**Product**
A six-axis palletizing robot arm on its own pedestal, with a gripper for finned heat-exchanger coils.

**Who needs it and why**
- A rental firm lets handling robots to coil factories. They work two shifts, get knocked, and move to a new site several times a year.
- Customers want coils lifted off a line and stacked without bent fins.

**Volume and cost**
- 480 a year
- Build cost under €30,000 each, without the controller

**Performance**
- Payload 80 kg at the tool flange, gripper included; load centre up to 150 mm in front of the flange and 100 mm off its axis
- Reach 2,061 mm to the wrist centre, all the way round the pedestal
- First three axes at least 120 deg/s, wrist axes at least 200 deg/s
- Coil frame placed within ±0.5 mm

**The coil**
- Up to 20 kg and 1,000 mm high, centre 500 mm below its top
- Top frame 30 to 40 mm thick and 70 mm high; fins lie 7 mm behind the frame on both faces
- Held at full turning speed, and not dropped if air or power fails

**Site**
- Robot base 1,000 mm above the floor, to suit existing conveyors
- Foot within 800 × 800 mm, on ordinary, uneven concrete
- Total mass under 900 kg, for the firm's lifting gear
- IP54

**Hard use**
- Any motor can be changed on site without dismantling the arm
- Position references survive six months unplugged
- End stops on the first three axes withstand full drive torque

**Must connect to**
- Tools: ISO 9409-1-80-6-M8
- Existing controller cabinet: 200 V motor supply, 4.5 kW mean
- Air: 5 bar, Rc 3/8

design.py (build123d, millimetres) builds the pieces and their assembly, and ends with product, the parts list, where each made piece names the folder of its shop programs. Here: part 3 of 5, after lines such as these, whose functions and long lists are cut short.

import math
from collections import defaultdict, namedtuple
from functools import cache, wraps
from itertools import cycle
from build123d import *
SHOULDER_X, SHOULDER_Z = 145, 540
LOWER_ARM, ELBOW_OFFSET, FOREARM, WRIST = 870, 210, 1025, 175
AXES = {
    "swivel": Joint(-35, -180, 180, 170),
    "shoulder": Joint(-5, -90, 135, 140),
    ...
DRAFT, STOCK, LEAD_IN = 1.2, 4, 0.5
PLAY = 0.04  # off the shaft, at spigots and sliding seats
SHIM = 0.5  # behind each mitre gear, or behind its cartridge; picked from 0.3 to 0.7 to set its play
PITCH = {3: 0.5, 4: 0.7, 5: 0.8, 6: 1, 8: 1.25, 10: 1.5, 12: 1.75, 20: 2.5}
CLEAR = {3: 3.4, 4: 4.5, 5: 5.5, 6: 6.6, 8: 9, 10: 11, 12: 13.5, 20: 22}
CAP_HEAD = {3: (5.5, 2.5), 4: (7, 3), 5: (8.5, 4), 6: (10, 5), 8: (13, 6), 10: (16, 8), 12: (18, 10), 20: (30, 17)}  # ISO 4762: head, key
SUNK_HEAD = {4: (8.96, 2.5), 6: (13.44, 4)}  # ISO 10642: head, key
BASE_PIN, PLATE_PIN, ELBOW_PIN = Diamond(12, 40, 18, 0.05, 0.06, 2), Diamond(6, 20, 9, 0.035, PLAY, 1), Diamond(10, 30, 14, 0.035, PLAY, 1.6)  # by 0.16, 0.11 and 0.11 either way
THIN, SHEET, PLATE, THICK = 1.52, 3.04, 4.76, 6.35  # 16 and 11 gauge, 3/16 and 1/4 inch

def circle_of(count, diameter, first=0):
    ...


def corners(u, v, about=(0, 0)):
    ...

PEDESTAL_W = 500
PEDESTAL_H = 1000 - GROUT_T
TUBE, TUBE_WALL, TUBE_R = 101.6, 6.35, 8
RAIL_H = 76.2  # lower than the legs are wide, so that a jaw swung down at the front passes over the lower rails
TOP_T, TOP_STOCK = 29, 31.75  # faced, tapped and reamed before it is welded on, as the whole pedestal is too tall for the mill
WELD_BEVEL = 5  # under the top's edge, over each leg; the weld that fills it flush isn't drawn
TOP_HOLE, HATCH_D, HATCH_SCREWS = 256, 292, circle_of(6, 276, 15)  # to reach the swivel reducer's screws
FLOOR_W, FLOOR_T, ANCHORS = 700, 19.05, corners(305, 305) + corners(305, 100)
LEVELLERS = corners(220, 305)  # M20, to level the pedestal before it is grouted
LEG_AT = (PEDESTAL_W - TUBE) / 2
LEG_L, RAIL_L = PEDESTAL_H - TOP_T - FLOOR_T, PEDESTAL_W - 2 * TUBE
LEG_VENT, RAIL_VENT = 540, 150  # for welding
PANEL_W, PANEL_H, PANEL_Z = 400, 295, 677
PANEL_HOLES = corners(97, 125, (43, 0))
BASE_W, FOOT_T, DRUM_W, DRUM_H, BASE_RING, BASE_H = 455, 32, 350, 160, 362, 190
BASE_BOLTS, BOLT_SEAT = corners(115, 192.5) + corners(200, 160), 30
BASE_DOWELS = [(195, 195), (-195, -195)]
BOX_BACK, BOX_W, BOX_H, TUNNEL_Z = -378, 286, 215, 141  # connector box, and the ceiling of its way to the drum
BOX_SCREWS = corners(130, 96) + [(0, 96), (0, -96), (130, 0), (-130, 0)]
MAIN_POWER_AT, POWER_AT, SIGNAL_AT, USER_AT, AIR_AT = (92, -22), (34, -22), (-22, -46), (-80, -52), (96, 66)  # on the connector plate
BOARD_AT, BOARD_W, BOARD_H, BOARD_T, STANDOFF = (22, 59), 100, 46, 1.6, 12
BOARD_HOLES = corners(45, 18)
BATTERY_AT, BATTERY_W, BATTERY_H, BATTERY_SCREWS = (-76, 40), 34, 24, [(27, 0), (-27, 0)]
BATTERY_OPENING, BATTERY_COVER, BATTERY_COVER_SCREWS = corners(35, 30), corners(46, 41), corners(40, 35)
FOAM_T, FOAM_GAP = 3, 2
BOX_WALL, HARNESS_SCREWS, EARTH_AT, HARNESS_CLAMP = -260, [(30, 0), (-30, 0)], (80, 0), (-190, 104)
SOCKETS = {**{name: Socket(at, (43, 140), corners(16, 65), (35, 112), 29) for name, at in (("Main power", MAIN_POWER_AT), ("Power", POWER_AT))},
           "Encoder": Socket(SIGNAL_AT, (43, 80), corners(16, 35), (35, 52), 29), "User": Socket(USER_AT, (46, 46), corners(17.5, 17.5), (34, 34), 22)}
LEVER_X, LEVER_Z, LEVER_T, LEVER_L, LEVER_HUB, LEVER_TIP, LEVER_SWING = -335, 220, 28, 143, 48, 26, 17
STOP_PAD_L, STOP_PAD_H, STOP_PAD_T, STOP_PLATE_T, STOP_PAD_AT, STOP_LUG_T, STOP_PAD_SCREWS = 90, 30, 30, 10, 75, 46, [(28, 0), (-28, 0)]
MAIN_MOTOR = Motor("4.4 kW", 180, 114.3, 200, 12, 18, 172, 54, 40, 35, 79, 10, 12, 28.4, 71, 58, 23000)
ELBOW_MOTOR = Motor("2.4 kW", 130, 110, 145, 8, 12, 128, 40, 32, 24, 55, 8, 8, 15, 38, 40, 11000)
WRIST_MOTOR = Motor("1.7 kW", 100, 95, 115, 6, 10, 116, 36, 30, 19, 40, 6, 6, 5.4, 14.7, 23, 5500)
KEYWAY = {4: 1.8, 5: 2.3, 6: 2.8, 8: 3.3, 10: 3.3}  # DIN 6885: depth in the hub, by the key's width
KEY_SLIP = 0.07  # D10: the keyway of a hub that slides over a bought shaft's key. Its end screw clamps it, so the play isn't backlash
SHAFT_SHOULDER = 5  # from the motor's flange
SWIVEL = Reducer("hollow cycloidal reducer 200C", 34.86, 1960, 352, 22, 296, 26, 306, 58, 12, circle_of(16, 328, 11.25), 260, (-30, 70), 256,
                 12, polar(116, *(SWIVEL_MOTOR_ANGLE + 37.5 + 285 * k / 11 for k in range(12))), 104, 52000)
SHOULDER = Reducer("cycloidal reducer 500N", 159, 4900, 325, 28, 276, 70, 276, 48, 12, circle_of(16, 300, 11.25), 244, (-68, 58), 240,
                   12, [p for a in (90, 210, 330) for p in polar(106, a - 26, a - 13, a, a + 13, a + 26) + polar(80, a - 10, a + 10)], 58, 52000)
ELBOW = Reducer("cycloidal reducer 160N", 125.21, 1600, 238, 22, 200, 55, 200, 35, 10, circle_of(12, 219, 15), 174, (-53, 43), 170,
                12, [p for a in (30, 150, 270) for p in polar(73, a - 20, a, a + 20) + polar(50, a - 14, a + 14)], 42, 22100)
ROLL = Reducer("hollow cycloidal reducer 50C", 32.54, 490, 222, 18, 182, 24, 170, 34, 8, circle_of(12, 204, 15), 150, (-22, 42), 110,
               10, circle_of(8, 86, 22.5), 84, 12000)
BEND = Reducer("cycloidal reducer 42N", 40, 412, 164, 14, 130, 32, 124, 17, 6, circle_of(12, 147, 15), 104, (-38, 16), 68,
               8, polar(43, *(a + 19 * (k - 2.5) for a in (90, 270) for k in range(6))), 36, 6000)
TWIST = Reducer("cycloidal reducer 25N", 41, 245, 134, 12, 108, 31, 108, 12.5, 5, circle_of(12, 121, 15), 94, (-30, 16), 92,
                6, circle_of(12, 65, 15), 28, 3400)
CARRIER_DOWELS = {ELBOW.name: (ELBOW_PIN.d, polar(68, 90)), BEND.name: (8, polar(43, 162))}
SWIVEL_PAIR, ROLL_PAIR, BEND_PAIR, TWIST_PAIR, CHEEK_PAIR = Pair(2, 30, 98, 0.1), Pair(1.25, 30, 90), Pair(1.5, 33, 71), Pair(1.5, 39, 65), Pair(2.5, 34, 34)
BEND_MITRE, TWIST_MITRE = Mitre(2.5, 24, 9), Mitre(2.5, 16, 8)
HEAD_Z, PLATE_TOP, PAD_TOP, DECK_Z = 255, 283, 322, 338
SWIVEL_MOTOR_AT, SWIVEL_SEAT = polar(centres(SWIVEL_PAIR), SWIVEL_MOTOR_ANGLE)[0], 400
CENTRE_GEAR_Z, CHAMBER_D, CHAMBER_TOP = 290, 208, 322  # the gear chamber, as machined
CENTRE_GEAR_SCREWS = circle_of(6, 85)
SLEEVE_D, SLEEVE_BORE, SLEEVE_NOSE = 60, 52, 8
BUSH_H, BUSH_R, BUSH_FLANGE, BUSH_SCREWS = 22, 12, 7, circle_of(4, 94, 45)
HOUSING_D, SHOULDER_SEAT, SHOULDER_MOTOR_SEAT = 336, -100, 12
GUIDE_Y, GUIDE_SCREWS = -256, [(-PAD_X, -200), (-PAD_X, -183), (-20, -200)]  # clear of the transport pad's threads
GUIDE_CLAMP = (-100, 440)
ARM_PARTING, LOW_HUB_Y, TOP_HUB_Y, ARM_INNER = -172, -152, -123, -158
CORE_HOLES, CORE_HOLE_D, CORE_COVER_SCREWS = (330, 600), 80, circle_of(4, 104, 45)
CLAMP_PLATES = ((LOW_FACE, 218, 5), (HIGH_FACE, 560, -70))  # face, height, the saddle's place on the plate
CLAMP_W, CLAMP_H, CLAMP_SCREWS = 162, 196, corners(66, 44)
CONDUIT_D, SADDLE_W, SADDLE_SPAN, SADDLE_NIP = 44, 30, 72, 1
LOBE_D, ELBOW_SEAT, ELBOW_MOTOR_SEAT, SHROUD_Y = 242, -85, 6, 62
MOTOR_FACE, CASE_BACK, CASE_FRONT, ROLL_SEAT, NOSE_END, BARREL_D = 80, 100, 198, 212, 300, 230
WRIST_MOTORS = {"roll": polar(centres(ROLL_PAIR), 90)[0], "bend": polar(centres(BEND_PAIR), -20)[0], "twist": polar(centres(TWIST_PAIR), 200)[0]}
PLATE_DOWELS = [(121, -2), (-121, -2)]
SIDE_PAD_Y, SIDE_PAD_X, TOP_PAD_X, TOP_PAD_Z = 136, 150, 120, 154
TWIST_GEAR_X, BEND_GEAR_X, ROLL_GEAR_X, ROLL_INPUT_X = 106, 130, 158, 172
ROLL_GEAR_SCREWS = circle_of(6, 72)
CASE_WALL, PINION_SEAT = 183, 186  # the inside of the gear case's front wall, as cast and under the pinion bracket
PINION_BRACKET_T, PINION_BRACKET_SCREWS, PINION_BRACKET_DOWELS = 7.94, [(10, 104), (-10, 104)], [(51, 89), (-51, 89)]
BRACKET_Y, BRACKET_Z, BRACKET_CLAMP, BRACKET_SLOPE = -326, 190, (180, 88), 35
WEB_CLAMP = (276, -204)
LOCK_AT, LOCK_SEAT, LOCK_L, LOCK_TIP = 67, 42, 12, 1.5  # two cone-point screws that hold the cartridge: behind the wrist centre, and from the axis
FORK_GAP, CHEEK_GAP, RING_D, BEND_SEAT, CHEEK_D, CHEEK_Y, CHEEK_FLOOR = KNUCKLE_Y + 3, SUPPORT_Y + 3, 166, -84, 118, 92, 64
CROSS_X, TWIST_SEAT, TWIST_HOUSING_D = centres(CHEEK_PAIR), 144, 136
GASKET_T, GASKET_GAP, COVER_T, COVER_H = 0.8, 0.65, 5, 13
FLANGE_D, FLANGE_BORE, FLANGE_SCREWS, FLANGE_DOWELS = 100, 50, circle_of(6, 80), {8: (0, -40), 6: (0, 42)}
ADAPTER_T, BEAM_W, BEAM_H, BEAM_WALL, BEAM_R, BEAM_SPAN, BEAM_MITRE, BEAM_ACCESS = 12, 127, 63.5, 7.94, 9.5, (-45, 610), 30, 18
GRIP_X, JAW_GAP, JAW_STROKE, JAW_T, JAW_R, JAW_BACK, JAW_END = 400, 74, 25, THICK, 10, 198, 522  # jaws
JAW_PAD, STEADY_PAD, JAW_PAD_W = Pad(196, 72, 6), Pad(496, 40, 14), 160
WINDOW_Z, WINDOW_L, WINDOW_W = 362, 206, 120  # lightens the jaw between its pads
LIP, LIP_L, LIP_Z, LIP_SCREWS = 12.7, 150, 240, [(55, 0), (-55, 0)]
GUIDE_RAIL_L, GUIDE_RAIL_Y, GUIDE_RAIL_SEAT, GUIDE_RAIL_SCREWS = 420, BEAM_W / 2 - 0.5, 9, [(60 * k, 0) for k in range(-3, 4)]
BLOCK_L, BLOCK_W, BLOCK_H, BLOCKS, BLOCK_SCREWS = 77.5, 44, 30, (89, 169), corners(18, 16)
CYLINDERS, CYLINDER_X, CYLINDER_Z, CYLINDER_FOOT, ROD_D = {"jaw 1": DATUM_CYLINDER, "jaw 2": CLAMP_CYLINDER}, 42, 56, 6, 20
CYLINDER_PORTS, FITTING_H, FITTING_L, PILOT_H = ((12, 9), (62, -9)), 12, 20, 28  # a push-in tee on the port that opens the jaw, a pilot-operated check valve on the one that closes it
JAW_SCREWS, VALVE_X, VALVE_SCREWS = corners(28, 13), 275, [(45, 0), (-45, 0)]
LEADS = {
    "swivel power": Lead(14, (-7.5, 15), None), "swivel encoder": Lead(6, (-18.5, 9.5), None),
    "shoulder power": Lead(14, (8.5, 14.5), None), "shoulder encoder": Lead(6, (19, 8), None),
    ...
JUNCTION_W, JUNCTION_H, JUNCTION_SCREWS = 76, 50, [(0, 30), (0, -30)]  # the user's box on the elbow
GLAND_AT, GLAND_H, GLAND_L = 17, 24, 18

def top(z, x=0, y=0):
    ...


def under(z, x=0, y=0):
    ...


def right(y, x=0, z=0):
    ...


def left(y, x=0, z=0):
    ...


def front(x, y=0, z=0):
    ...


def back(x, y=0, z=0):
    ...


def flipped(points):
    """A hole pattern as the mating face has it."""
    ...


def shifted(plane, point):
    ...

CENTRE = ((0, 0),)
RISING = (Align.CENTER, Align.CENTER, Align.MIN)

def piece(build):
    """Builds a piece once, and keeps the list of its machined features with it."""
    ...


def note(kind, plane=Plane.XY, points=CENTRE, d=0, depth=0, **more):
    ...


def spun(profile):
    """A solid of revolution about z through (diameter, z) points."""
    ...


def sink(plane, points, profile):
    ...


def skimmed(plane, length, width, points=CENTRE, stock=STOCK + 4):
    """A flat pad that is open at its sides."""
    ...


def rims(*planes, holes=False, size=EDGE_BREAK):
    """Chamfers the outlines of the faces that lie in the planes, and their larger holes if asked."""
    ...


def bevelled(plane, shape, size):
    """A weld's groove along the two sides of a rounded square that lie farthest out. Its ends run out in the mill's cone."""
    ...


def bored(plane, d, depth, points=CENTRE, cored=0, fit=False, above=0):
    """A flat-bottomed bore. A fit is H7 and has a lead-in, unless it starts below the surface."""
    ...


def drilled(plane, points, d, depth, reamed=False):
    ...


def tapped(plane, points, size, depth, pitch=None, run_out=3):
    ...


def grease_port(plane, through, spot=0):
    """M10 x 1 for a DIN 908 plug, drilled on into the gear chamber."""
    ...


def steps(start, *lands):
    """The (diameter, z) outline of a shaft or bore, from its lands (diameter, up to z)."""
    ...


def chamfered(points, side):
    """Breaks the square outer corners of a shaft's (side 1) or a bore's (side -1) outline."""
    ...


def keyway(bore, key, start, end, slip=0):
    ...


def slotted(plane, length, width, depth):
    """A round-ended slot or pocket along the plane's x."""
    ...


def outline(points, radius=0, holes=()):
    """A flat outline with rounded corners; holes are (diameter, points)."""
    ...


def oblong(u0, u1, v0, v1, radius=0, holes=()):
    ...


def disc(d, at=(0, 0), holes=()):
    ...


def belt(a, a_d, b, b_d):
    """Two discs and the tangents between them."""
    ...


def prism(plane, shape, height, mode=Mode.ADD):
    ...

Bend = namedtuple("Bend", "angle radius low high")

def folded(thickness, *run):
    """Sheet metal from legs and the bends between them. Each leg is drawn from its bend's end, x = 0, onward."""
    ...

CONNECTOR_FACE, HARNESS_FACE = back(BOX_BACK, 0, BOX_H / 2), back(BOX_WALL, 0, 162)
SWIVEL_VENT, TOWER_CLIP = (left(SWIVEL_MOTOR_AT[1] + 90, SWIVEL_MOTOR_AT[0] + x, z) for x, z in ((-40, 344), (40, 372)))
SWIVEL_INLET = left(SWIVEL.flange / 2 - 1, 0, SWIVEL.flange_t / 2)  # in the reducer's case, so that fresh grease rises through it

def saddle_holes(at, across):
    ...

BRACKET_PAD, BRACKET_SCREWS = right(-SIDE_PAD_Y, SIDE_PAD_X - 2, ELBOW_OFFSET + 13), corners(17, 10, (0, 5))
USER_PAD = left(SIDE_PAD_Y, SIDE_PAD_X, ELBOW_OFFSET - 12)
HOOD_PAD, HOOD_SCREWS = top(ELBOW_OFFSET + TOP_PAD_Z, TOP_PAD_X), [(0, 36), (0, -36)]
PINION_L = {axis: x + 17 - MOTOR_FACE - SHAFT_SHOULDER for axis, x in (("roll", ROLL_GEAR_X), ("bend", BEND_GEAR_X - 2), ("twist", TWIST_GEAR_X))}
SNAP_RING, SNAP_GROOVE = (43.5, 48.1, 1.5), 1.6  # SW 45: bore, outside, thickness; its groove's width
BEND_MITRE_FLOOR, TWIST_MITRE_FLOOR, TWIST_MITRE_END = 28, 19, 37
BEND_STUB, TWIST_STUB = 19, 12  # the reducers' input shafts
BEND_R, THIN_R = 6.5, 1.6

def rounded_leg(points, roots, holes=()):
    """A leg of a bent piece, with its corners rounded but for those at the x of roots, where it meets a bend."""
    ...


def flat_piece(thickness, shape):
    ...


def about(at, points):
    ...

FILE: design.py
@piece
def make_connector_plate():
    with BuildSketch() as blank:
        add(outline(corners(BOX_W / 2 - 3, BOX_H / 2 - 2), 8, [(CLEAR[6], BOX_SCREWS), (21, [AIR_AT])]))
        for socket in SOCKETS.values():
            with Locations(socket.at):
                add(socket_outline(socket, 0), mode=Mode.SUBTRACT)
        add(outline(about(BATTERY_AT, BATTERY_OPENING), 5), mode=Mode.SUBTRACT)
    with BuildPart() as plate:
        folded(PLATE, blank.sketch)
        tapped(top(PLATE), [p for s in SOCKETS.values() for p in about(s.at, s.screws)] + about(BATTERY_AT, BATTERY_COVER_SCREWS), 4, PLATE + 2)
        drilled(top(PLATE), about(BOARD_AT, BOARD_HOLES), 4.2, PLATE + 1)
    return plate.part


@piece
def make_battery_cover():
    """The pack comes out on it, with the sockets left plugged in."""
    with BuildPart() as cover:
        folded(PLATE, outline(BATTERY_COVER, 6, [(5, BATTERY_COVER_SCREWS)]))
        tapped(under(0), BATTERY_SCREWS, 4, PLATE + 2)
    return cover.part


@piece
def make_battery_gasket():
    return flat_piece(GASKET_T, outline(BATTERY_COVER, 6, [(CLEAR[4], BATTERY_COVER_SCREWS)]) - outline(BATTERY_OPENING, 5))


@piece
def make_connector_gasket():
    with BuildSketch() as frame:
        add(outline(corners(BOX_W / 2 - 3, BOX_H / 2 - 2), 8, [(CLEAR[6], BOX_SCREWS)]))
        add(outline(corners(119, BOX_H / 2 - 23), 14), mode=Mode.SUBTRACT)
    return flat_piece(GASKET_T, frame.sketch)


STRAP_TOE = 6


@piece
def make_battery_strap():
    span = BATTERY_W + 1
    foot = STRAP_TOE + BATTERY_SCREWS[0][0] - span / 2 - THIN - THIN_R
    feet = [oblong(0, foot, -15, 15, holes=[(5, [(x, 0)])]) for x in (STRAP_TOE, foot - STRAP_TOE)]
    wall, rise, fall = oblong(0, BATTERY_H + FOAM_GAP - THIN - 2 * THIN_R, -15, 15), Bend(90, THIN_R, -15, 15), Bend(-90, THIN_R, -15, 15)
    with BuildPart() as strap:
        folded(THIN, feet[0], rise, wall, fall, oblong(0, span - 2 * THIN_R, -15, 15), fall, wall, rise, feet[1])
    return strap.part


HARNESS_FOOT = Plane((BOX_WALL, 0, HARNESS_FACE.origin.Z + 14), x_dir=(0, 0, -1), z_dir=(-1, 0, 0))
HARNESS_SEAT = under(HARNESS_CLAMP[1], HARNESS_CLAMP[0])


@piece
def make_harness_bracket():
    """Holds the harness in the base, so that the swivel's twist doesn't reach the sockets.."""
    tall, reach = HARNESS_FOOT.origin.Z - HARNESS_CLAMP[1] - THICK - BEND_R, HARNESS_CLAMP[0] - BOX_WALL - BEND_R + 18
    leg = lambda length, root, holes=(): rounded_leg(corners(length / 2, 48, (length / 2, 0)), [root], holes)
    with BuildPart() as bracket:
        folded(THICK, leg(tall, tall, [(CLEAR[6], [(14, u) for u, _ in HARNESS_SCREWS])]), Bend(-90, BEND_R, -48, 48), leg(reach, 0))
        tapped(seen_from(HARNESS_FOOT, HARNESS_SEAT), saddle_holes((0, 0), 90), 6, THICK + 2)
    return bracket.part


@piece
def make_pedestal_hatch():
    return flat_piece(THIN, disc(HATCH_D, holes=[(CLEAR[6], flipped(HATCH_SCREWS))]))


@piece
def make_core_cover():
    return flat_piece(THIN, disc(120, holes=[(CLEAR[5], CORE_COVER_SCREWS)]))


@piece
def make_clamp_plate():
    holes = CLAMP_SCREWS + [p for *_, seat in CLAMP_PLATES for p in saddle_holes((0, seat), 0)]
    return flat_piece(SHEET, outline(corners(CLAMP_W / 2, CLAMP_H / 2), 8, [(CLEAR[6], holes)]))


SADDLE_TOE = 9

@piece
def make_saddle():
    half, radius = SADDLE_W / 2, THIN_R
    foot = SADDLE_TOE + (SADDLE_SPAN - CONDUIT_D) / 2 - THIN - radius
    wall, up = oblong(0, CONDUIT_D / 2 - SADDLE_NIP - THIN - radius, -half, half), Bend(90, radius, -half, half)
    feet = [oblong(0, foot, -half, half, holes=[(7, [(x, 0)])]) for x in (SADDLE_TOE, foot - SADDLE_TOE)]
    with BuildPart() as saddle:
        folded(THIN, feet[0], up, wall, Bend(-180, CONDUIT_D / 2, -half, half), wall, up, feet[1])
    return saddle.part


GUIDE_FOOT = Plane((0, -170, PAD_TOP), x_dir=(0, -1, 0), z_dir=(0, 0, 1))
GUIDE_FACE = right(GUIDE_Y - THICK)


def seen_from(home, plane):
    return Plane(home.location.inverse() * plane.location)


@piece
def make_head_guide():
    rise, reach = PAD_TOP + THICK + BEND_R, GUIDE_FOOT.origin.Y - GUIDE_Y - BEND_R
    foot = rounded_leg([(0, -132), (reach, -132), (reach, 4), (0, 4)], [reach], [(CLEAR[8], [(GUIDE_FOOT.origin.Y - y, x) for x, y in GUIDE_SCREWS])])
    wing = [(-132, rise), (-132, 490), (-78, 490), (-52, 420), (0, 405), (58, 343), (4, 343), (4, rise)]
    with BuildPart() as guide:
        folded(THICK, foot, Bend(90, BEND_R, -132, 4), rounded_leg([(z - rise, x) for x, z in wing], [0]))
        tapped(seen_from(GUIDE_FOOT, GUIDE_FACE), saddle_holes(GUIDE_CLAMP, 90), 6, THICK + 2)
    return guide.part


BRACKET_FOOT = Plane((0, -SIDE_PAD_Y, 254), x_dir=(0, 0, -1), z_dir=(0, -1, 0))
BRACKET_FACE = left(BRACKET_Y, *BRACKET_CLAMP)
BRACKET_WEB = under(BRACKET_Z, *WEB_CLAMP)


@piece
def make_elbow_bracket():
    """Reaches across the top of the lower arm. Its web is cut back so that the arm clears it at both ends of the elbow's range."""
    high, drop = BRACKET_FOOT.origin.Z, BRACKET_Z - BEND_R
    tall, wide = high - BRACKET_Z - THICK - BEND_R, -SIDE_PAD_Y - BRACKET_Y - THICK - 2 * BEND_R
    screws = [(high - BRACKET_PAD.origin.Z - v, BRACKET_PAD.origin.X + u) for u, v in BRACKET_SCREWS]
    foot = rounded_leg([(0, 116), (tall - 4, 116), (tall, 228), (tall, 305), (tall - 28, 305), (0, 250)], [tall], [(CLEAR[6], screws)])
    web = outline([(0, 228), (wide, 228), (wide, 325), (34, 325), (14, 305), (0, 305)])
    wing = [(228, drop), (228, drop - 9), (134, 120), (128, 74), (200, 36), (236, 56), (325, 165), (325, drop)]
    with BuildPart() as bracket:
        folded(THICK, foot, Bend(90, BEND_R, 228, 305), web, Bend(-90, BEND_R, 228, 325), rounded_leg([(drop - z, x) for x, z in wing], [0]))
        tapped(seen_from(BRACKET_FOOT, BRACKET_FACE), saddle_holes((0, 0), 90 - BRACKET_SLOPE), 6, THICK + 2)
        tapped(seen_from(BRACKET_FOOT, BRACKET_WEB), saddle_holes((0, 0), 0), 6, THICK + 2)
    return bracket.part


@piece
def make_cable_hood():
    half = 75
    end = lambda length, root, holes=(): rounded_leg(corners(length / 2, half, (length / 2, 0)), [root], holes)
    bend = lambda angle: Bend(angle, 5, -half, half)
    with BuildPart() as hood:
        folded(PLATE, end(28, 28, [(CLEAR[6], about((13, 0), HOOD_SCREWS))]), bend(90), oblong(0, 29, -half, half), bend(-90), oblong(0, 60, -half, half), bend(-35), end(88, 0))
    return hood.part


def box_section(width, height, wall, radius):
    with BuildSketch() as section:
        RectangleRounded(width, height, radius)
        RectangleRounded(width - 2 * wall, height - 2 * wall, radius - wall, mode=Mode.SUBTRACT)
    return section.sketch


def pedestal_tube(height, length, vent):
    with BuildPart() as tube:
        prism(Plane.XY, box_section(TUBE, height, TUBE_WALL, TUBE_R), length)
        drilled(front(TUBE / 2, 0, vent), CENTRE, 6, TUBE_WALL + 1)
    return tube.part


@piece
def make_pedestal_leg():
    return pedestal_tube(TUBE, LEG_L, LEG_VENT)


@piece
def make_pedestal_rail():
    return pedestal_tube(RAIL_H, RAIL_L, RAIL_VENT)


@piece
def make_pedestal_top():
    with BuildPart() as plate:
        folded(TOP_STOCK, outline(corners(PEDESTAL_W / 2, PEDESTAL_W / 2), TUBE_R, [(TOP_HOLE, CENTRE)]))
        skimmed(top(TOP_T), PEDESTAL_W + 10, PEDESTAL_W + 10, stock=TOP_STOCK - TOP_T)
        tapped(top(TOP_T), BASE_BOLTS, 20, TOP_T + 5)
        tapped(under(0), flipped(HATCH_SCREWS), 6, 11)
        drilled(top(TOP_T), BASE_DOWELS, BASE_PIN.d, TOP_T + 1, reamed=True)
        rims(top(TOP_T), holes=True)
        for leg in corners(LEG_AT, LEG_AT):
            bevelled(under(0), outline(corners(TUBE / 2, TUBE / 2, leg), TUBE_R), WELD_BEVEL)
    return plate.part


@piece
def make_floor_plate():
    with BuildPart() as plate:
        folded(FLOOR_T, outline(corners(FLOOR_W / 2, FLOOR_W / 2), 25, [(30, ANCHORS), (TOP_HOLE, CENTRE)]))
        tapped(top(FLOOR_T), LEVELLERS, 20, FLOOR_T + 5)
        rims(top(FLOOR_T), holes=True)
    return plate.part


@piece
def make_pedestal_panel():
    with BuildPart() as panel:
        folded(SHEET, outline(corners(PANEL_W / 2, PANEL_H / 2), 6, [(7, PANEL_HOLES)]))
        rims(top(SHEET), under(0), size=LEAD_IN)
    return panel.part


BEAM_MIDDLE, BEAM_FLOOR = ADAPTER_T + BEAM_H / 2, ADAPTER_T + BEAM_H
JAW_FACE, JAW_Y = JAW_GAP / 2 + JAW_PAD.t, GUIDE_RAIL_Y + BLOCK_H + JAW_T  # from the grip's middle to the outside of a jaw's web and cheeks
JAW_SEATS = {jaw: Pos(GRIP_X, 0) * Rot(0, 0, turn) for jaw, turn in zip(CYLINDERS, (180, 0))}
JAW_HOME, CYLINDER_SEAT = Plane((JAW_BACK, -JAW_Y, 0), x_dir=(-1, 0, 0), z_dir=(0, 1, 0)), Pos(JAW_FACE + JAW_T, 0, BEAM_FLOOR)


def beam_sides(y, x):
    return right(-y, x, BEAM_MIDDLE), left(y, x, BEAM_MIDDLE)


def cylinder_screws(size):
    return corners(size.length / 2 + 16, 28, (CYLINDER_X + size.length / 2, 0))


@piece
def make_gripper_beam():
    lean = BEAM_H / 2 * math.tan(math.radians(BEAM_MITRE))
    start, end = BEAM_SPAN
    with BuildPart() as beam:
        prism(front(start - lean, 0, BEAM_MIDDLE), box_section(BEAM_W, BEAM_H, BEAM_WALL, BEAM_R), end - start + lean)
        prism(right(BEAM_W), outline([(start - lean, ADAPTER_T), (start + lean, BEAM_FLOOR), (start - lean, BEAM_FLOOR)]), 2 * BEAM_W, Mode.SUBTRACT)
        bored(under(ADAPTER_T), FLANGE_BORE, BEAM_WALL + 1)
        drilled(under(ADAPTER_T), FLANGE_SCREWS, CLEAR[8], BEAM_WALL + 1)
        for d, at in FLANGE_DOWELS.items():
            drilled(under(ADAPTER_T), flipped([at]), d, BEAM_WALL + 2, reamed=True)
        tapped(under(ADAPTER_T, VALVE_X), VALVE_SCREWS, 5, BEAM_WALL + 2)
        drilled(top(BEAM_FLOOR), [p for p in (*FLANGE_SCREWS, *CENTRE) if p[0] >= 0], BEAM_ACCESS, BEAM_WALL + 1)  # to reach the screws and the grease plug
        for x, y in FLANGE_SCREWS[2::2]:
            slotted(top(BEAM_FLOOR, x - BEAM_ACCESS, y), 3 * BEAM_ACCESS, BEAM_ACCESS, BEAM_WALL + 1)
        for jaw, seat in JAW_SEATS.items():
            tapped(Plane(seat * CYLINDER_SEAT), cylinder_screws(CYLINDERS[jaw]), 8, BEAM_WALL + 2.5)
        for side, rail in zip(beam_sides(GUIDE_RAIL_Y, (start + end) / 2), beam_sides(GUIDE_RAIL_Y, GRIP_X)):
            skimmed(side, end - start + BEAM_H, BEAM_H, stock=1)
            tapped(rail, GUIDE_RAIL_SCREWS, 5, BEAM_WALL + 2)
    return beam.part


@piece
def make_jaw():
    """A channel whose web faces the coil. Its cheeks rise past the beam, to the guide blocks."""
    ear, start, half = JAW_BACK - JAW_FACE - JAW_T - JAW_R, BEAM_FLOOR + 4.5, JAW_Y - JAW_T - JAW_R
    cheek = [(0, ADAPTER_T + 6), (ear, ADAPTER_T + 6), (ear, BEAM_FLOOR - 4), (54, 170), (36, JAW_END), (0, JAW_END)]
    bend = Bend(90, JAW_R, start, JAW_END)
    with BuildSketch() as web:
        add(oblong(0, 2 * half, start, JAW_END))
        with Locations((half, WINDOW_Z)):
            SlotOverall(WINDOW_L, WINDOW_W, rotation=90, mode=Mode.SUBTRACT)
    with BuildPart() as jaw:
        folded(JAW_T, rounded_leg([(ear - x, z) for x, z in cheek[::-1]], [ear]), bend, web.sketch, bend, rounded_leg(cheek, [0]))
        for side in beam_sides(JAW_Y, 0):
            drilled(seen_from(JAW_HOME, side), [p for x in BLOCKS for p in about((x, 0), BLOCK_SCREWS)], CLEAR[5], JAW_T + 1)
        drilled(seen_from(JAW_HOME, back(JAW_FACE, 0, BEAM_FLOOR + CYLINDER_Z)), JAW_SCREWS, CLEAR[8], JAW_T + 1)
        drilled(seen_from(JAW_HOME, back(JAW_FACE, 0, LIP_Z)), LIP_SCREWS, CLEAR[6], JAW_T + 1)
    return jaw.part


@piece
def make_jaw_pad(pad):
    return flat_piece(pad.t, outline(corners(JAW_PAD_W / 2, pad.height / 2), 6))


@piece
def make_jaw_lip():
    with BuildPart() as lip:
        Box(LIP_L, LIP, LIP, align=RISING)
        tapped(under(0), LIP_SCREWS, 6, LIP + 2)
    return lip.part


@piece
def make_backup_board():
    with BuildPart() as board:
        prism(Plane.XY, outline(corners(BOARD_W / 2, BOARD_H / 2), holes=[(3.2, BOARD_HOLES)]), BOARD_T)
    return board.part


# ================================================================ bought units
def ring(bore, outside, start, end):
    return spun([(bore, start), (outside, start), (outside, end), (bore, end)])


def shaft_key(shaft, width, start, end):
    """The key that comes in a bought unit's shaft."""
    with Locations((shaft / 2, 0, start)):
        Box(2 * KEYWAY[width] - 0.6, width - PLAY, end - start, align=RISING)


def motor_section(motor, inset=0):
    half, cut = motor.square / 2 - inset, motor.square * 0.31
    return outline([p for turn in range(4) for p in [tuple((Rot(0, 0, 90 * turn) * Pos(half, v * (half - cut))).position)[:2] for v in (-1, 1)]], 6)


def motor_sockets(motor):
    """Where the power plug and the encoder plug sit."""
    stator_end = motor.flange + motor.stator
    return left(motor.square / 2 + 2, 6, stator_end - max(24, motor.plug / 2 + 4)), left(motor.square * 0.4, -12, stator_end + motor.brake + motor.encoder / 2)


ENCODER_PLUG = 17


def socket_on(plane, thread):
    add(plane.location * spun([(0, -16), (thread + 4, -16), (thread + 4, 0), (thread, 0), (thread, 9), (0, 9)]))
    note("stud", plane.offset(9), CENTRE, thread, 9, pitch=1)


@piece
def make_motor_stator(motor):
    """Flange, frame and winding. z = 0 is the flange's face; the shaft points to -z."""
    end = motor.flange + motor.stator
    with BuildPart() as stator:
        prism(Plane.XY, outline(corners(motor.square / 2, motor.square / 2), motor.screw * 1.5, [(CLEAR[motor.screw], circle_of(4, motor.circle, 45))]), motor.flange)
        prism(top(motor.flange), motor_section(motor, 3), motor.stator)
        for k in range(5):
            prism(top(motor.flange + 12 + k * (motor.stator - 56) / 5), motor_section(motor, 0.5), (motor.stator - 56) / 10)
        prism(top(end - 40), motor_section(motor, 0.5), 40)
        add(ring(0, motor.pilot - PLAY, -3, 0))
        socket_on(motor_sockets(motor)[0], motor.plug)
        add(ring(o_ring_bore(motor) - 0.4, o_ring_bore(motor) + 3.8, -0.01, 1.2), mode=Mode.SUBTRACT)
        add(spun([(0, -4), *steps(-4, (motor.shaft + 5, 30), (motor.square * 0.55 + 1, end - 26), (motor.shaft + 5, end)), (0, end)]), mode=Mode.SUBTRACT)
    return stator.part


def o_ring_bore(motor):
    return math.floor(motor.pilot + 0.7) + 0.5


@piece
def make_motor_rotor(motor):
    """Keyed shaft, magnet drum, brake disc and code disc."""
    end = motor.flange + motor.stator
    disc_z, code_z, journal = end + 10, end + motor.brake + 10, motor.shaft + 5 - 2 * PLAY
    with BuildPart() as rotor:
        add(spun([(0, -motor.shaft_l), *chamfered(steps(-motor.shaft_l, (motor.shaft - PLAY / 2, -SHAFT_SHOULDER), (journal, 30.1), (motor.square * 0.55, end - 26.1), (journal, disc_z),
                                                        (motor.square * 0.6, disc_z + 5), (journal - 8, code_z), (motor.square * 0.4, code_z + 2)), 1), (0, code_z + 2)]))
        shaft_key(motor.shaft, motor.key, 3 - motor.shaft_l, -SHAFT_SHOULDER - 6)
        tapped(under(-motor.shaft_l), CENTRE, motor.end_screw, 2 * motor.end_screw + 6)
    return rotor.part


@piece
def make_motor_brake(motor):
    start = motor.flange + motor.stator
    with BuildPart() as brake:
        prism(top(start), motor_section(motor, 3), motor.brake)
        chamfer(brake.faces().sort_by(Axis.Z)[-1].edges(), 3)
        add(spun([(0, start), *steps(start, (motor.shaft + 9, start + 9.7), (motor.square * 0.6 + 3, start + 15.3), (motor.shaft + 1, start + motor.brake)), (0, start + motor.brake)]), mode=Mode.SUBTRACT)
    return brake.part


@piece
def make_motor_encoder(motor):
    start, d = motor.flange + motor.stator + motor.brake, motor.square * 0.7
    end = start + motor.encoder
    with BuildPart() as encoder:
        add(spun([(0, start), (d, start), (d, end - 4), (d - 8, end), (0, end)]))
        socket_on(motor_sockets(motor)[1], ENCODER_PLUG)
        add(ring(0, d - 12, start, end - 6), mode=Mode.SUBTRACT)
    return encoder.part


PLUG_OUTLET = {17: (32, 0, 24), 23: (32, 0, 24), 40: (50, 0, 36), 58: (70, 0, 44)}  # by the thread


@piece
def make_motor_plug(thread):
    """Keyed angle plug with a coupling nut; the cable leaves along +x."""
    reach, _, rise = PLUG_OUTLET[thread]
    with BuildPart() as plug:
        add(spun([(0, 0), (thread + 4, 0), (thread + 4, 13), (thread, 13), (thread, rise + thread / 2 - 2), (thread - 6, rise + thread / 2 + 1), (0, rise + thread / 2 + 1)]))
        prism(front(0, 0, rise), disc(thread - 5), reach)
        add(ring(0, thread, 0, 11), mode=Mode.SUBTRACT)
        note("tapped", under(0), CENTRE, thread, 11, pitch=1)
    return plug.part


def main_bearing_seats(reducer):
    return reducer.span[0] + 8, reducer.front - 12


@piece
def make_reducer_case(reducer):
    r = reducer
    spigot = r.spigot - PLAY
    with BuildPart() as case:
        add(spun([(r.carrier + 0.2, -r.rear), *chamfered(steps(-r.rear, (max(r.spigot - 14, r.carrier + 14), -18), (spigot, 0), (r.flange, r.flange_t)), 1),
                  *steps(r.flange_t, (r.front_d - PLAY, r.front)), (r.carrier + 0.2, r.front)]))
        add(ring(r.spigot - 3.2, r.spigot, -9.4, -6.6), mode=Mode.SUBTRACT)
        for z in main_bearing_seats(r):
            add(ring(r.carrier, r.carrier + 6, z, z + 8), mode=Mode.SUBTRACT)
        sink(top(r.flange_t), r.screws, [(0, -r.flange_t), (CLEAR[r.screw], -r.flange_t), (CLEAR[r.screw], 0), (0, 0)])
        if r is SWIVEL:
            grease_port(SWIVEL_INLET, (r.flange - r.carrier) / 2, spot=2)
    return case.part


@piece
def make_main_bearing(reducer):
    with BuildPart() as bearing:
        add(ring(reducer.carrier - 6, reducer.carrier + 6, 0, 8))
    return bearing.part


@piece
def make_reducer_carrier(reducer):
    """The output, with the crankshafts and cycloid discs inside it."""
    r = reducer
    start, end = r.span
    lands = steps(start - 3, (r.pilot - PLAY, start), (r.carrier, end)) if r is BEND else steps(start, (r.carrier, end - 7), (r.pilot - PLAY, end))
    with BuildPart() as carrier:
        add(spun([(0, lands[0][1]), *chamfered(lands, 1), (0, end)]))
        for z in main_bearing_seats(r):
            add(ring(r.carrier - 6 - 2 * PLAY, r.carrier + 1, z - PLAY, z + 8 + PLAY), mode=Mode.SUBTRACT)
        low, high = {SWIVEL.name: (-16, end), ROLL.name: (start, 13), BEND.name: (start - 3, 9), TWIST.name: (start, 8)}.get(r.name, r.span)
        add([ring(0, r.bore + PLAY, low, high), ring(0, r.bore + 7, -10.1, -3.9)], mode=Mode.SUBTRACT)
        if r is SWIVEL:
            add([ring(0, SLEEVE_D + 6, start, end), ring(0, 75, start, start + 8)], mode=Mode.SUBTRACT)
            tapped(under(start), BUSH_SCREWS, 4, 9.5)
        if r is ROLL:
            add(ring(0, 44, start, end), mode=Mode.SUBTRACT)
        if r in (BEND, TWIST):  # the grease's ways past the crankshafts
            prism(top(low), disc(8, (r.bore / 2 - 2, 0)) + disc(8, (2 - r.bore / 2, 0)), (end if r is BEND else high) - low, Mode.SUBTRACT)
        if r is TWIST:
            tapped(top(end), CENTRE, 10, end - high, pitch=1)
        if r.name in CARRIER_DOWELS:
            d, at = CARRIER_DOWELS[r.name]
            drilled(*((under(start), flipped(at)) if r is BEND else (top(end), at)), d, 1.6 * d, reamed=True)
        if r in (SWIVEL, BEND):
            sink(top(end), r.outs, [(0, start - end), (CLEAR[r.out_screw], start - end), (CLEAR[r.out_screw], 0), (0, 0)])
        else:
            tapped(top(end), r.outs, r.out_screw, 2 * r.out_screw + 2)
    return carrier.part


INPUT_END = {SHOULDER.name: 5, ELBOW.name: 0}


@piece
def make_reducer_input(reducer):
    r = reducer
    d = r.bore - PLAY
    with BuildPart() as shaft:
        if r not in (SHOULDER, ELBOW):  # these two input gears ride on the motor's shaft, and come out with it
            add(ring(d - 2, r.bore + 6, -10, -4))
        if r is SWIVEL:
            add(ring(SLEEVE_D + 6, d, -15, CENTRE_GEAR_Z + 2 - BASE_H))
            tapped(top(CENTRE_GEAR_Z + 2 - BASE_H), CENTRE_GEAR_SCREWS, 6, 13)
        elif r is ROLL:
            add(ring(47, d, ROLL_INPUT_X - ROLL_SEAT, 12))
            tapped(under(ROLL_INPUT_X - ROLL_SEAT), ROLL_GEAR_SCREWS, 5, 13)
        elif r in (SHOULDER, ELBOW):
            motor, face = (MAIN_MOTOR, SHOULDER_SEAT - SHOULDER_MOTOR_SEAT) if r is SHOULDER else (ELBOW_MOTOR, ELBOW_SEAT - ELBOW_MOTOR_SEAT)
            add(ring(CLEAR[motor.end_screw], d, face + SHAFT_SHOULDER, INPUT_END[r.name]))
            add(ring(0, motor.shaft, face, face + motor.shaft_l + 1), mode=Mode.SUBTRACT)
            keyway(motor.shaft, motor.key, face, face + motor.shaft_l, KEY_SLIP)
        else:
            shoulder, stub, key, screw = (r.span[0], BEND_STUB, 6, 6) if r is BEND else (CROSS_X + TWIST_MITRE_END - TWIST_SEAT, TWIST_STUB, 4, 5)
            add([ring(0, d, shoulder, 6), ring(0, stub - PLAY / 2, shoulder - 17, shoulder)])
            shaft_key(stub, key, shoulder - 15, shoulder - 2)
            tapped(under(shoulder - 17), CENTRE, screw, 13)
    return shaft.part


BEARINGS = {6003: (17, 22.8, 35, 10), 6005: (25, 32, 47, 12), 6803: (17, 19.9, 26, 5), 6809: (45, 49.6, 58, 7)}  # bore, inner ring, outside, width


@piece
def make_inner_ring(code):
    bore, split, _, width = BEARINGS[code]
    with BuildPart() as race:
        add(spun([(split, 0), (split, width), *chamfered(steps(0, (bore, width)), -1)[::-1]]))
    return race.part


@piece
def make_outer_ring(code):
    """With the balls and their cage."""
    _, split, outside, width = BEARINGS[code]
    land = outside - 4.5
    with BuildPart() as race:
        add(spun([(split + 0.1, 0.3), (land, 0.3), (land, 0), *chamfered(steps(0, (outside, width)), 1), (land, width), (land, width - 0.3), (split + 0.1, width - 0.3)]))
    return race.part


@piece
def make_lip_seal(shaft, seat, width):
    with BuildPart() as seal:
        add(spun([(shaft + 2, 0), (seat + 0.25, 0), (seat + 0.25, width - 1), (seat - 1, width), (seat - 4, width), (seat - 4, 2), (shaft + 5, 2), (shaft + 4, width - 1), (0.98 * shaft, width - 1), (0.98 * shaft, width - 3)]))
    return seal.part


@piece
def make_end_cap(bore, width):
    with BuildPart() as cap:
        add(spun([(0, 0), (0, -2), (bore - 5, -2), (bore - 5, -width), (bore - 1, -width), (bore + 0.25, 1 - width), (bore + 0.25, 0)]))
    return cap.part


def hex_socket(plane, across, depth):
    with BuildSketch(plane) as socket:
        RegularPolygon(across / 2, 6, major_radius=False)
    extrude(socket.sketch, amount=-depth, mode=Mode.SUBTRACT)


def standard(part, name):
    part.label = name
    return part


@piece
def make_cap_screw(size, length):
    head, key = CAP_HEAD[size]
    tip = min(0.12 * size, 0.6)
    with BuildPart() as screw:
        add(spun([(0, -length), (size - 2 * tip, -length), (size, tip - length), (size, 0), (head, 0), (head, 0.9 * size), (head - 0.18 * size, size), (0, size)]))
        hex_socket(top(size), key, 0.55 * size)
    return standard(screw.part, f"ISO4762 M{size}x{length}")


@piece
def make_sunk_screw(size, length):
    head, key = SUNK_HEAD[size]
    with BuildPart() as screw:
        add(spun([(0, -length), (0.8 * size, -length), (size, 0.1 * size - length), (size, (size - head) / 2), (head, 0), (0, 0)]))
        hex_socket(top(0), key, 0.4 * size)
    return standard(screw.part, f"ISO10642 M{size}x{length}")


@piece
def make_set_screw(size, length):
    with BuildPart() as screw:
        add(spun([(0, -length), (size - 1.2, -length), (size, 0.6 - length), (size, 0), (0, 0)]))
        hex_socket(top(0), size / 2, 0.39 * length)
    return standard(screw.part, f"ISO4026 M{size}x{length}")


@piece
def make_dowel(d, length):
    with BuildPart() as pin:
        add(spun([(0, 0), (0.8 * d, 0), (d, 0.1 * d), (d, length - 0.1 * d), (0.8 * d, length), (0, length)]))
    return standard(pin.part, f"ISO2338 {d}x{length}")


@piece
def make_diamond_pin(size):
    """A round shank to press in, and a head that is ground away but for two lands along x."""
    d, shank, head, lead = size.d, size.d + size.tight, size.d - size.play, 0.1 * size.d
    with BuildPart() as pin:
        add(spun([(0, size.shank), (head, size.shank), (head, size.length - 2 * lead), (head - 2 * lead, size.length), (0, size.length)]))
        half = [(math.sqrt(head**2 - size.land**2) / 2, size.land / 2), (d, 0)]
        half = [(0, 0.3 * d), *half, flipped(half)[0]]
        prism(Plane.XY, outline(half + [(-u, -v) for u, v in half]), size.length, Mode.INTERSECT)
        add(spun([(0, 0), (d - 2 * lead, 0), (shank, lead), (shank, size.shank), (0, size.shank)]))
    return pin.part


@piece
def make_o_ring(bore, cord):
    with BuildPart() as seal:
        Torus((bore + cord) / 2, cord / 2)
    return standard(seal.part, f"ORING {bore:g}x{cord:g}")


@piece
def make_standoff():
    with BuildPart() as post:
        add(ring(3, 4.2, 0, STANDOFF))
    return standard(post.part, f"STANDOFF M3x{STANDOFF}")


END_WASHERS = {6: (22, 2)}  # ISO 7094


@piece
def make_end_washer(size):
    with BuildPart() as washer:
        add(ring(CLEAR[size], END_WASHERS[size][0], 0, END_WASHERS[size][1]))
    return washer.part


WASHERS = {4: (4.3, 9, 0.8), 5: (5.3, 10, 1), 6: (6.4, 12, 1.6), 8: (8.4, 16, 1.6), 10: (10.5, 20, 2)}  # ISO 7089: bore, outside, thickness


@piece
def make_washer(size):
    bore, outside, thickness = WASHERS[size]
    with BuildPart() as washer:
        add(ring(bore, outside, 0, thickness))
    return standard(washer.part, f"ISO7089 M{size}")


@piece
def make_shim(bore, outside, key=0):
    with BuildPart() as shim:
        add(ring(bore + 0.1, outside, -SHIM, 0))
        if key:
            keyway(bore, key, -SHIM, 0, KEY_SLIP)
    return shim.part


@piece
def make_snap_ring():
    bore, outside, thickness = SNAP_RING
    with BuildPart() as clip:
        add(ring(bore, outside, 0, thickness))
        prism(Plane.XY, oblong(0, outside, -2, 2), thickness, Mode.SUBTRACT)
    return clip.part


@piece
def make_lock_screw():
    """ISO 4027 M6, with a cone point."""
    thread = LOCK_L - (6 - LOCK_TIP) / 2
    with BuildPart() as screw:
        add(spun([(0, -LOCK_L), (LOCK_TIP, -LOCK_L), (6, -thread), (6, 0), (0, 0)]))
        hex_socket(top(0), 3, 3.5)
        note("stud", Plane.XY, CENTRE, 6, thread, pitch=PITCH[6])
    return screw.part


@piece
def make_seal_race(race):
    nose = race.d - 0.3 * (race.d - race.bore)
    with BuildPart() as sleeve:
        add(spun([(nose, 0), (race.d, 2), (race.d, race.width - 2), (nose, race.width), *chamfered(steps(0, (race.bore, race.width)), -1)[::-1]]))
    return sleeve.part


@piece
def make_key(size):
    with BuildPart() as key:
        with BuildSketch():
            SlotOverall(size.length, size.width)
        extrude(amount=size.height)
    return key.part


@piece
def make_grease_plug():
    with BuildPart() as plug:
        add(spun([(0, -7), (9, -7), (10, -6.5), (10, 0), (14, 0), (14, 3.5), (13, 4), (0, 4)]))
        hex_socket(top(4), 5, 5)
        note("stud", Plane.XY, CENTRE, 10, 7, pitch=1)
    return plug.part


@piece
def make_buffer(size):
    d, height, stud, length = size
    with BuildPart() as buffer:
        add(spun([(0, -length), (stud - 1, -length), (stud, 0.5 - length), (stud, 0), (d, 0), (d, height - 1), (d - 2, height), (0, height)]))
        note("stud", Plane.XY, CENTRE, stud, length, pitch=PITCH[stud])
    return buffer.part


@piece
def make_stop_plate():
    """The steel back that a stop pad is bonded to."""
    with BuildPart() as plate:
        Box(STOP_PAD_L, STOP_PAD_H, STOP_PLATE_T, align=RISING)
        tapped(under(0), STOP_PAD_SCREWS, 8, STOP_PLATE_T)
    return plate.part


@piece
def make_stop_pad():
    with BuildPart() as pad:
        prism(top(STOP_PLATE_T), outline(corners(STOP_PAD_L / 2, STOP_PAD_H / 2), 2), STOP_PAD_T)
    return pad.part


def socket_outline(socket, inset):
    width, height = (v - 2 * inset for v in socket.cutout)
    return disc(width) if width == height else outline(corners(width / 2, height / 2), 4)


SOCKET_TAIL = 22


@piece
def make_socket(name):
    socket = SOCKETS[name]
    with BuildPart() as housing:
        prism(Plane.XY, outline(corners(socket.flange[0] / 2, socket.flange[1] / 2), 4, [(CLEAR[4], socket.screws)]), 4)
        prism(top(-SOCKET_TAIL), socket_outline(socket, 0.5), SOCKET_TAIL + socket.height)
        prism(top(socket.height - 12), socket_outline(socket, 3), 12, Mode.SUBTRACT)
        prism(top(socket.height - 12), socket_outline(socket, 7), 9)
    return housing.part


def hexagon(across):
    return outline(circle_of(6, across / math.cos(math.pi / 6)))


@piece
def make_air_union():
    with BuildPart() as union:
        prism(Plane.XY, hexagon(27), 12)
        add(ring(0, 20, -SOCKET_TAIL, 0))
        add([ring(0, 16.7, 1, 12), ring(0, 10, -SOCKET_TAIL, 12)], mode=Mode.SUBTRACT)
        note("stud", Plane.XY, CENTRE, 20, SOCKET_TAIL, pitch=1.5)
    return union.part


@piece
def make_union_nut():
    with BuildPart() as nut:
        prism(Plane.XY, hexagon(27), 6)
        add(ring(0, 20, 0, 6), mode=Mode.SUBTRACT)
        note("tapped", top(6), CENTRE, 20, 6, pitch=1.5)
    return nut.part


# Where the user's cable and the air hose come in, and where the gripper's two lines go out.
GLANDS = [front(JUNCTION_W / 2, v, GLAND_H) for v in (-GLAND_AT, GLAND_AT)] + [right(-JUNCTION_W / 2, u, GLAND_H) for u in (GLAND_AT, -GLAND_AT)]


@piece
def make_junction_box():
    half, seam = JUNCTION_W / 2, JUNCTION_H - 11
    with BuildPart() as box:
        prism(Plane.XY, outline(corners(half, half), 8, [(CLEAR[5], JUNCTION_SCREWS)]), JUNCTION_H)
        fillet(box.faces().sort_by(Axis.Z)[-1].outer_wire().edges(), 2.5)
        prism(top(seam), outline(corners(half + 1, half + 1)) - outline(corners(half - 0.8, half - 0.8), 7.2), 0.8, Mode.SUBTRACT)
        for gland in GLANDS:
            prism(gland, hexagon(20), 4)
            add(gland.location * spun([(0, 4), (18, 4), (18, GLAND_L - 3), (13, GLAND_L), (0, GLAND_L)]))
    return box.part


CLIP_WAYS = (-13, 13)
Clip = namedtuple("Clip", "bores height")
LINE_CLIP, LEAD_CLIP = Clip((8, 8), 18), Clip((LEADS["shoulder power"].d, LEADS["shoulder encoder"].d), 22)


@piece
def make_line_clip(size):
    with BuildPart() as clip:
        prism(front(-10), oblong(-23, 23, 0, size.height, 3, [(d, [(v, size.height / 2)]) for d, v in zip(size.bores, CLIP_WAYS)]), 20)
        add(ring(0, CLEAR[5], 0, size.height), mode=Mode.SUBTRACT)
    return clip.part


@piece
def make_cylinder_body(size):
    """Compact cylinder on two feet, drawn at the start of its stroke; x = 0 is the face of its rod's flange."""
    half, middle = size.width / 2, CYLINDER_X + size.length / 2
    with BuildPart() as body:
        prism(front(CYLINDER_X, 0, CYLINDER_Z), outline(corners(half, half), 8), size.length)
        for end in (-1, 1):
            foot = [(0, 0), (26, 0), (26, CYLINDER_FOOT), (CYLINDER_FOOT, CYLINDER_FOOT), (CYLINDER_FOOT, 34), (0, 34)]
            prism(right(half, middle), outline([(end * (size.length / 2 + x), z) for x, z in foot[::end]]), size.width)
        drilled(top(CYLINDER_FOOT), cylinder_screws(size), CLEAR[8], CYLINDER_FOOT)
        opening, closing = about((CYLINDER_X, CYLINDER_Z), CYLINDER_PORTS)
        for x, z in (opening, closing):
            prism(left(half, x, z), hexagon(14), PILOT_H + 5)
            prism(front(x, half + FITTING_H, z), disc(12), FITTING_L)
        prism(left(half + PILOT_H + 5, *closing), disc(8), 4)  # the check valve's hand vent, which the closed jaw's cheek leaves in reach
        pilot = Plane((opening[0], half + PILOT_H, opening[1]), z_dir=(closing[0] - opening[0], 0, closing[1] - opening[1]))
        prism(pilot, disc(4), math.dist(opening, closing))  # the pilot line, from the tee to the check valve
        prism(front(CYLINDER_X, 0, CYLINDER_Z), disc(ROD_D + 2 * PLAY), 22, Mode.SUBTRACT)
        prism(front(CYLINDER_X + 22, 0, CYLINDER_Z), disc(size.bore), JAW_STROKE + 10, Mode.SUBTRACT)
    return body.part


@piece
def make_cylinder_slide(size):
    """Piston, rod and floating flange, which takes no side load."""
    piston = CYLINDER_X + 22 + JAW_STROKE
    with BuildPart() as slide:
        prism(front(0, 0, CYLINDER_Z), outline(corners(37, 22), 4), 12)
        add(front(0, 0, CYLINDER_Z).location * spun([(0, 12), *steps(12, (36, 32), (ROD_D, piston), (size.bore - 2 * PLAY, piston + 10)), (0, piston + 10)]))
        tapped(back(0, 0, CYLINDER_Z), JAW_SCREWS, 8, 12)
    return slide.part


def rail_section(play=0):
    half = [(10 + play, 0), (10 + play, 5), (7.5 + play, 7.5), (7.5 + play, 11), (10 + play, 13.5), (10 + play, 16), (8.5 + play, 17.5 + play)]
    return outline(half + [(-u, v) for u, v in half[::-1]])


@piece
def make_guide_rail():
    with BuildPart() as rail:
        prism(front(-GUIDE_RAIL_L / 2), rail_section(), GUIDE_RAIL_L)
        sink(Plane.XY, GUIDE_RAIL_SCREWS, [(0, 0), *steps(0, (6, GUIDE_RAIL_SEAT), (9.5, BLOCK_H)), (0, BLOCK_H)])
    return rail.part


@piece
def make_guide_block():
    with BuildPart() as block:
        prism(front(-BLOCK_L / 2), oblong(1 - BLOCK_W / 2, BLOCK_W / 2 - 1, 5, BLOCK_H - 1, 2), BLOCK_L)
        prism(front(-25), oblong(-BLOCK_W / 2, BLOCK_W / 2, 4.6, BLOCK_H), 50)
        prism(front(-BLOCK_L / 2), rail_section(PLAY), BLOCK_L, Mode.SUBTRACT)
        tapped(top(BLOCK_H), BLOCK_SCREWS, 5, 8)
    return block.part


VALVE_H = 40


@piece
def make_valve_block():
    with BuildPart() as valve:
        prism(Plane.XY, outline(corners(54, 30), 3, [(CLEAR[5], VALVE_SCREWS)]), 14)
        for y in (-14, 14):
            prism(top(14, 0, y), outline(corners(36, 12), 3), VALVE_H - 14)
    return valve.part


@piece
def make_battery_pack():
    with BuildPart() as pack:
        prism(Plane.XY, outline(corners(BATTERY_W / 2, 28), 5), BATTERY_H)
    return pack.part

@piece
def make_foam_pad():
    with BuildPart() as pad:
        Box(30, 30, FOAM_T, align=RISING)
    return pad.part


@piece
def make_earth_lug():
    with BuildPart() as lug:
        prism(Plane.XY, belt((0, 0), 12, (0, -16), 6), 1)
        prism(right(-11, 0, 3.2), disc(6), 10)
        add(ring(0, 6.5, 0, 1), mode=Mode.SUBTRACT)
    return lug.part


@piece
def make_beam_plug():
    with BuildPart() as plug:
        prism(Plane.XY, outline(corners(BEAM_W / 2, BEAM_H / 2), BEAM_R), 4)
        prism(top(-12), outline(corners(BEAM_W / 2 - BEAM_WALL + 0.5, BEAM_H / 2 - BEAM_WALL + 0.5), 3), 12)
        prism(top(-12), outline(corners(BEAM_W / 2 - BEAM_WALL - 3, BEAM_H / 2 - BEAM_WALL - 3)), 12, Mode.SUBTRACT)
    return plug.part


BASE_AT = Pos(0, 0, PEDESTAL_H)
HEAD_AT = BASE_AT * Rot(0, 0, AXES["swivel"].pose)
ARM_AT = HEAD_AT * Pos(SHOULDER_X, 0, SHOULDER_Z) * Rot(0, AXES["shoulder"].pose, 0)
ELBOW_AT = ARM_AT * Pos(0, 0, LOWER_ARM) * Rot(0, -AXES["elbow"].pose, 0)
CASE_AT = ELBOW_AT * Pos(0, 0, ELBOW_OFFSET)
FOREARM_AT = CASE_AT * Rot(AXES["roll"].pose, 0, 0)
FORK_AT = FOREARM_AT * Pos(FOREARM, 0, 0) * Rot(0, AXES["bend"].pose, 0)
TOOL_AT = FORK_AT * front(WRIST).location * Rot(0, 0, AXES["twist"].pose)
LINKS = {"frame": BASE_AT, "head": HEAD_AT, "lower arm": ARM_AT, "elbow": ELBOW_AT, "forearm": FOREARM_AT, "fork": FORK_AT, "tool": TOOL_AT}
OVER = Rot(180, 0, 0)


def on(link, plane):
    return link * plane.location


def up(place, z, turn=0):
    return place * Pos(0, 0, z) * Rot(0, 0, turn)


def spread(place, points, z=0):
    return [place * Pos(u, v, z) for u, v in points]


def way(place, direction=(0, 0, 1)):
    return (place * Pos(*direction)).position - place.position


def clocked(mate, place):
    """A diamond pin's place, turned about its z until its x lies across the line to the mate."""
    return Plane(place.position, way(place).cross(mate.position - place.position), way(place)).location


def meshed(place, teeth, mate, mate_teeth, contact=None):
    """The place, turned about its z until a tooth gap faces the mate's tooth."""
    contact = contact or (place.position + mate.position) / 2
    seen = [(at.inverse() * Pos(contact)).position for at in (place, mate)]
    own, other = (math.degrees(math.atan2(p.Y, p.X)) for p in seen)
    sense = math.copysign(1, way(place, (-seen[0].Y, seen[0].X, 0)).dot(way(mate, (-seen[1].Y, seen[1].X, 0))))
    return up(place, 0, (own - (sense * other * mate_teeth + 180) / teeth) % (360 / teeth))


def mitred(place, mate, mitre):
    return meshed(place, mitre.teeth, mate, mitre.teeth, place.position + way(place) + way(mate))


SWIVEL_AT, SHOULDER_AT = up(BASE_AT, BASE_H), on(HEAD_AT, right(SHOULDER_SEAT, SHOULDER_X, SHOULDER_Z))
ELBOW_CASE_AT, ROLL_AT = on(ELBOW_AT, right(ELBOW_SEAT)), on(CASE_AT, front(ROLL_SEAT))
BEND_AT, TWIST_AT = on(FORK_AT, right(BEND_SEAT)), on(FORK_AT, front(TWIST_SEAT))
CASE_AXIS, FOREARM_AXIS = on(CASE_AT, front(0)), on(FOREARM_AT, front(0))
ELBOW_CARRIER_AT, BEND_CARRIER_AT = on(ARM_AT, right(ELBOW_SEAT, 0, LOWER_ARM)), on(FOREARM_AT, right(BEND_SEAT, FOREARM))
BASE_DOWEL_AT, PLATE_DOWEL_AT = spread(BASE_AT, BASE_DOWELS, -19), spread(on(CASE_AT, back(CASE_BACK)), PLATE_DOWELS, -10)
MOTOR_AT = {
    "swivel": up(on(HEAD_AT, top(SWIVEL_SEAT, *SWIVEL_MOTOR_AT)), 0, 90),
    "shoulder": on(HEAD_AT, left(SHOULDER_MOTOR_SEAT, SHOULDER_X, SHOULDER_Z)),
    "elbow": up(on(ELBOW_AT, left(ELBOW_MOTOR_SEAT)), 0, -90),
    **{axis: up(on(CASE_AT, back(MOTOR_FACE, *at)), 0, 0 if axis == "twist" else 90) for axis, at in WRIST_MOTORS.items()},
}
MOTOR_OF = {"swivel": MAIN_MOTOR, "shoulder": MAIN_MOTOR, "elbow": ELBOW_MOTOR, "roll": WRIST_MOTOR, "bend": WRIST_MOTOR, "twist": WRIST_MOTOR}
MOTOR_ON = {axis: "head" if motor is MAIN_MOTOR else "elbow" for axis, motor in MOTOR_OF.items()}
PLUG_TURNS = {"swivel": 90, "shoulder": -145, "elbow": 0, "roll": 90, "bend": 90, "twist": 90}
PLUG_AT = {axis: [up(on(at, socket), 0, PLUG_TURNS[axis]) for socket in motor_sockets(MOTOR_OF[axis])] for axis, at in MOTOR_AT.items()}

# The wrist's gears, each turned into mesh with the one before it. Mitre gears have their origin at the apex.
IDLER_AT = on(FORK_AT, left(0))
CROSS_AT = meshed(on(FORK_AT, left(0, CROSS_X)), CHEEK_PAIR.wheel, IDLER_AT, CHEEK_PAIR.pinion)
TWIST_INPUT_AT = mitred(on(FORK_AT, front(CROSS_X)), CROSS_AT, TWIST_MITRE)
TWIST_SHAFT_AT = mitred(on(FOREARM_AT, back(FOREARM)), IDLER_AT, TWIST_MITRE)
BEND_TUBE_AT = TWIST_SHAFT_AT
BEND_INPUT_AT = mitred(on(FOREARM_AT, right(0, FOREARM)), BEND_TUBE_AT, BEND_MITRE)
TWIST_AXIS, BEND_AXIS = up(TWIST_SHAFT_AT, FOREARM) * OVER, up(BEND_TUBE_AT, FOREARM) * OVER
ROLL_GEAR_AT = up(BEND_AXIS, ROLL_GEAR_X)  # with its screws behind the bend gear's holes
ROTOR_AT = {
    "swivel": meshed(MOTOR_AT["swivel"], SWIVEL_PAIR.pinion, HEAD_AT, SWIVEL_PAIR.wheel),
    "shoulder": MOTOR_AT["shoulder"],
    "elbow": on(ELBOW_AT, left(ELBOW_MOTOR_SEAT)),
    "roll": meshed(MOTOR_AT["roll"], ROLL_PAIR.pinion, ROLL_GEAR_AT, ROLL_PAIR.wheel),
    "bend": meshed(MOTOR_AT["bend"], BEND_PAIR.pinion, BEND_AXIS, BEND_PAIR.wheel),
    "twist": meshed(MOTOR_AT["twist"], TWIST_PAIR.pinion, TWIST_AXIS, TWIST_PAIR.wheel),
}
PINION_AT = {axis: up(at * OVER, SHAFT_SHOULDER) for axis, at in ROTOR_AT.items()}
JOURNAL_AT, PINION_BRACKET_AT = up(PINION_AT["roll"], PINION_L["roll"]), on(CASE_AT, back(PINION_SEAT))
PINION_DOWEL_AT, TOOL_DOWEL_AT = spread(PINION_BRACKET_AT, PINION_BRACKET_DOWELS, -8), spread(TOOL_AT, FLANGE_DOWELS.values(), -7)
MITRE_SHAFTS = {"twist shaft": TWIST_SHAFT_AT, "twist idler": IDLER_AT, "twist cross shaft": CROSS_AT}
CHEEK_SHAFTS = {body: MITRE_SHAFTS[body] for body in ("twist idler", "twist cross shaft")}

PLATE_AT = up(on(BASE_AT, CONNECTOR_FACE), GASKET_GAP + PLATE)
BATTERY_COVER_AT = PLATE_AT * Pos(*BATTERY_AT, GASKET_GAP)
BATTERY_PLACE, EARTH_PLACE, LEVER_AT = BATTERY_COVER_AT * OVER, on(BASE_AT, shifted(HARNESS_FACE, EARTH_AT)), on(BASE_AT, top(LEVER_Z, LEVER_X))
HATCH_AT, BASE_SADDLE = on(BASE_AT, under(-TOP_T)), up(on(BASE_AT, HARNESS_SEAT), 0, 90)
BOARD_PLACE = PLATE_AT * Pos(*BOARD_AT, -STANDOFF) * OVER
CHEEK_COVER_AT = on(FORK_AT, left(CHEEK_Y + GASKET_GAP))
CLAMP_PLATE_AT = [on(ARM_AT, right(face, 0, z)) for face, z, _ in CLAMP_PLATES]
ARM_SADDLES = [on(ARM_AT, right(face - SHEET, 0, z + seat)) for face, z, seat in CLAMP_PLATES]
HEAD_SADDLE, ELBOW_SADDLE = up(on(HEAD_AT, shifted(GUIDE_FACE, GUIDE_CLAMP)), 0, 90), up(on(ELBOW_AT, BRACKET_FACE), 0, 90 - BRACKET_SLOPE)
SADDLE_SHIFT, SADDLE_SCREWS = Pos(-SADDLE_SPAN / 2 - SADDLE_TOE, 0, 0), saddle_holes((0, 0), 0)
WEB_SADDLE, JUNCTION_AT, LEAD_CLIP_AT = on(ELBOW_AT, BRACKET_WEB), on(ELBOW_AT, USER_PAD), on(HEAD_AT, TOWER_CLIP)
GUIDE_SADDLES = [("head", HEAD_SADDLE), ("elbow", ELBOW_SADDLE), ("elbow", WEB_SADDLE), ("frame", BASE_SADDLE)]
GROMMET_AT = up(HEAD_AT, DECK_Z - 2, 90)
CORE_COVER_AT = [on(ARM_AT, left(ARM_INNER, 0, z)) for z in CORE_HOLES]
JAW_AT = {jaw: TOOL_AT * seat for jaw, seat in JAW_SEATS.items()}
CYLINDER_AT, WEB_AT = {jaw: at * CYLINDER_SEAT for jaw, at in JAW_AT.items()}, {jaw: on(at, back(JAW_FACE)) for jaw, at in JAW_AT.items()}
GUIDE_RAIL_AT = [on(TOOL_AT, side) for side in beam_sides(GUIDE_RAIL_Y, GRIP_X)]
GUIDE_BLOCKS = [(jaw, on(at, side)) for (jaw, at), row in zip(JAW_AT.items(), (BLOCKS[::-1], BLOCKS)) for x in row for side in beam_sides(GUIDE_RAIL_Y, x)]
BLOCK_SCREW_AT = [(jaw, p) for jaw, at in GUIDE_BLOCKS for p in spread(at, BLOCK_SCREWS, BLOCK_H + JAW_T)]
VALVE_AT = on(TOOL_AT, under(ADAPTER_T, VALVE_X))
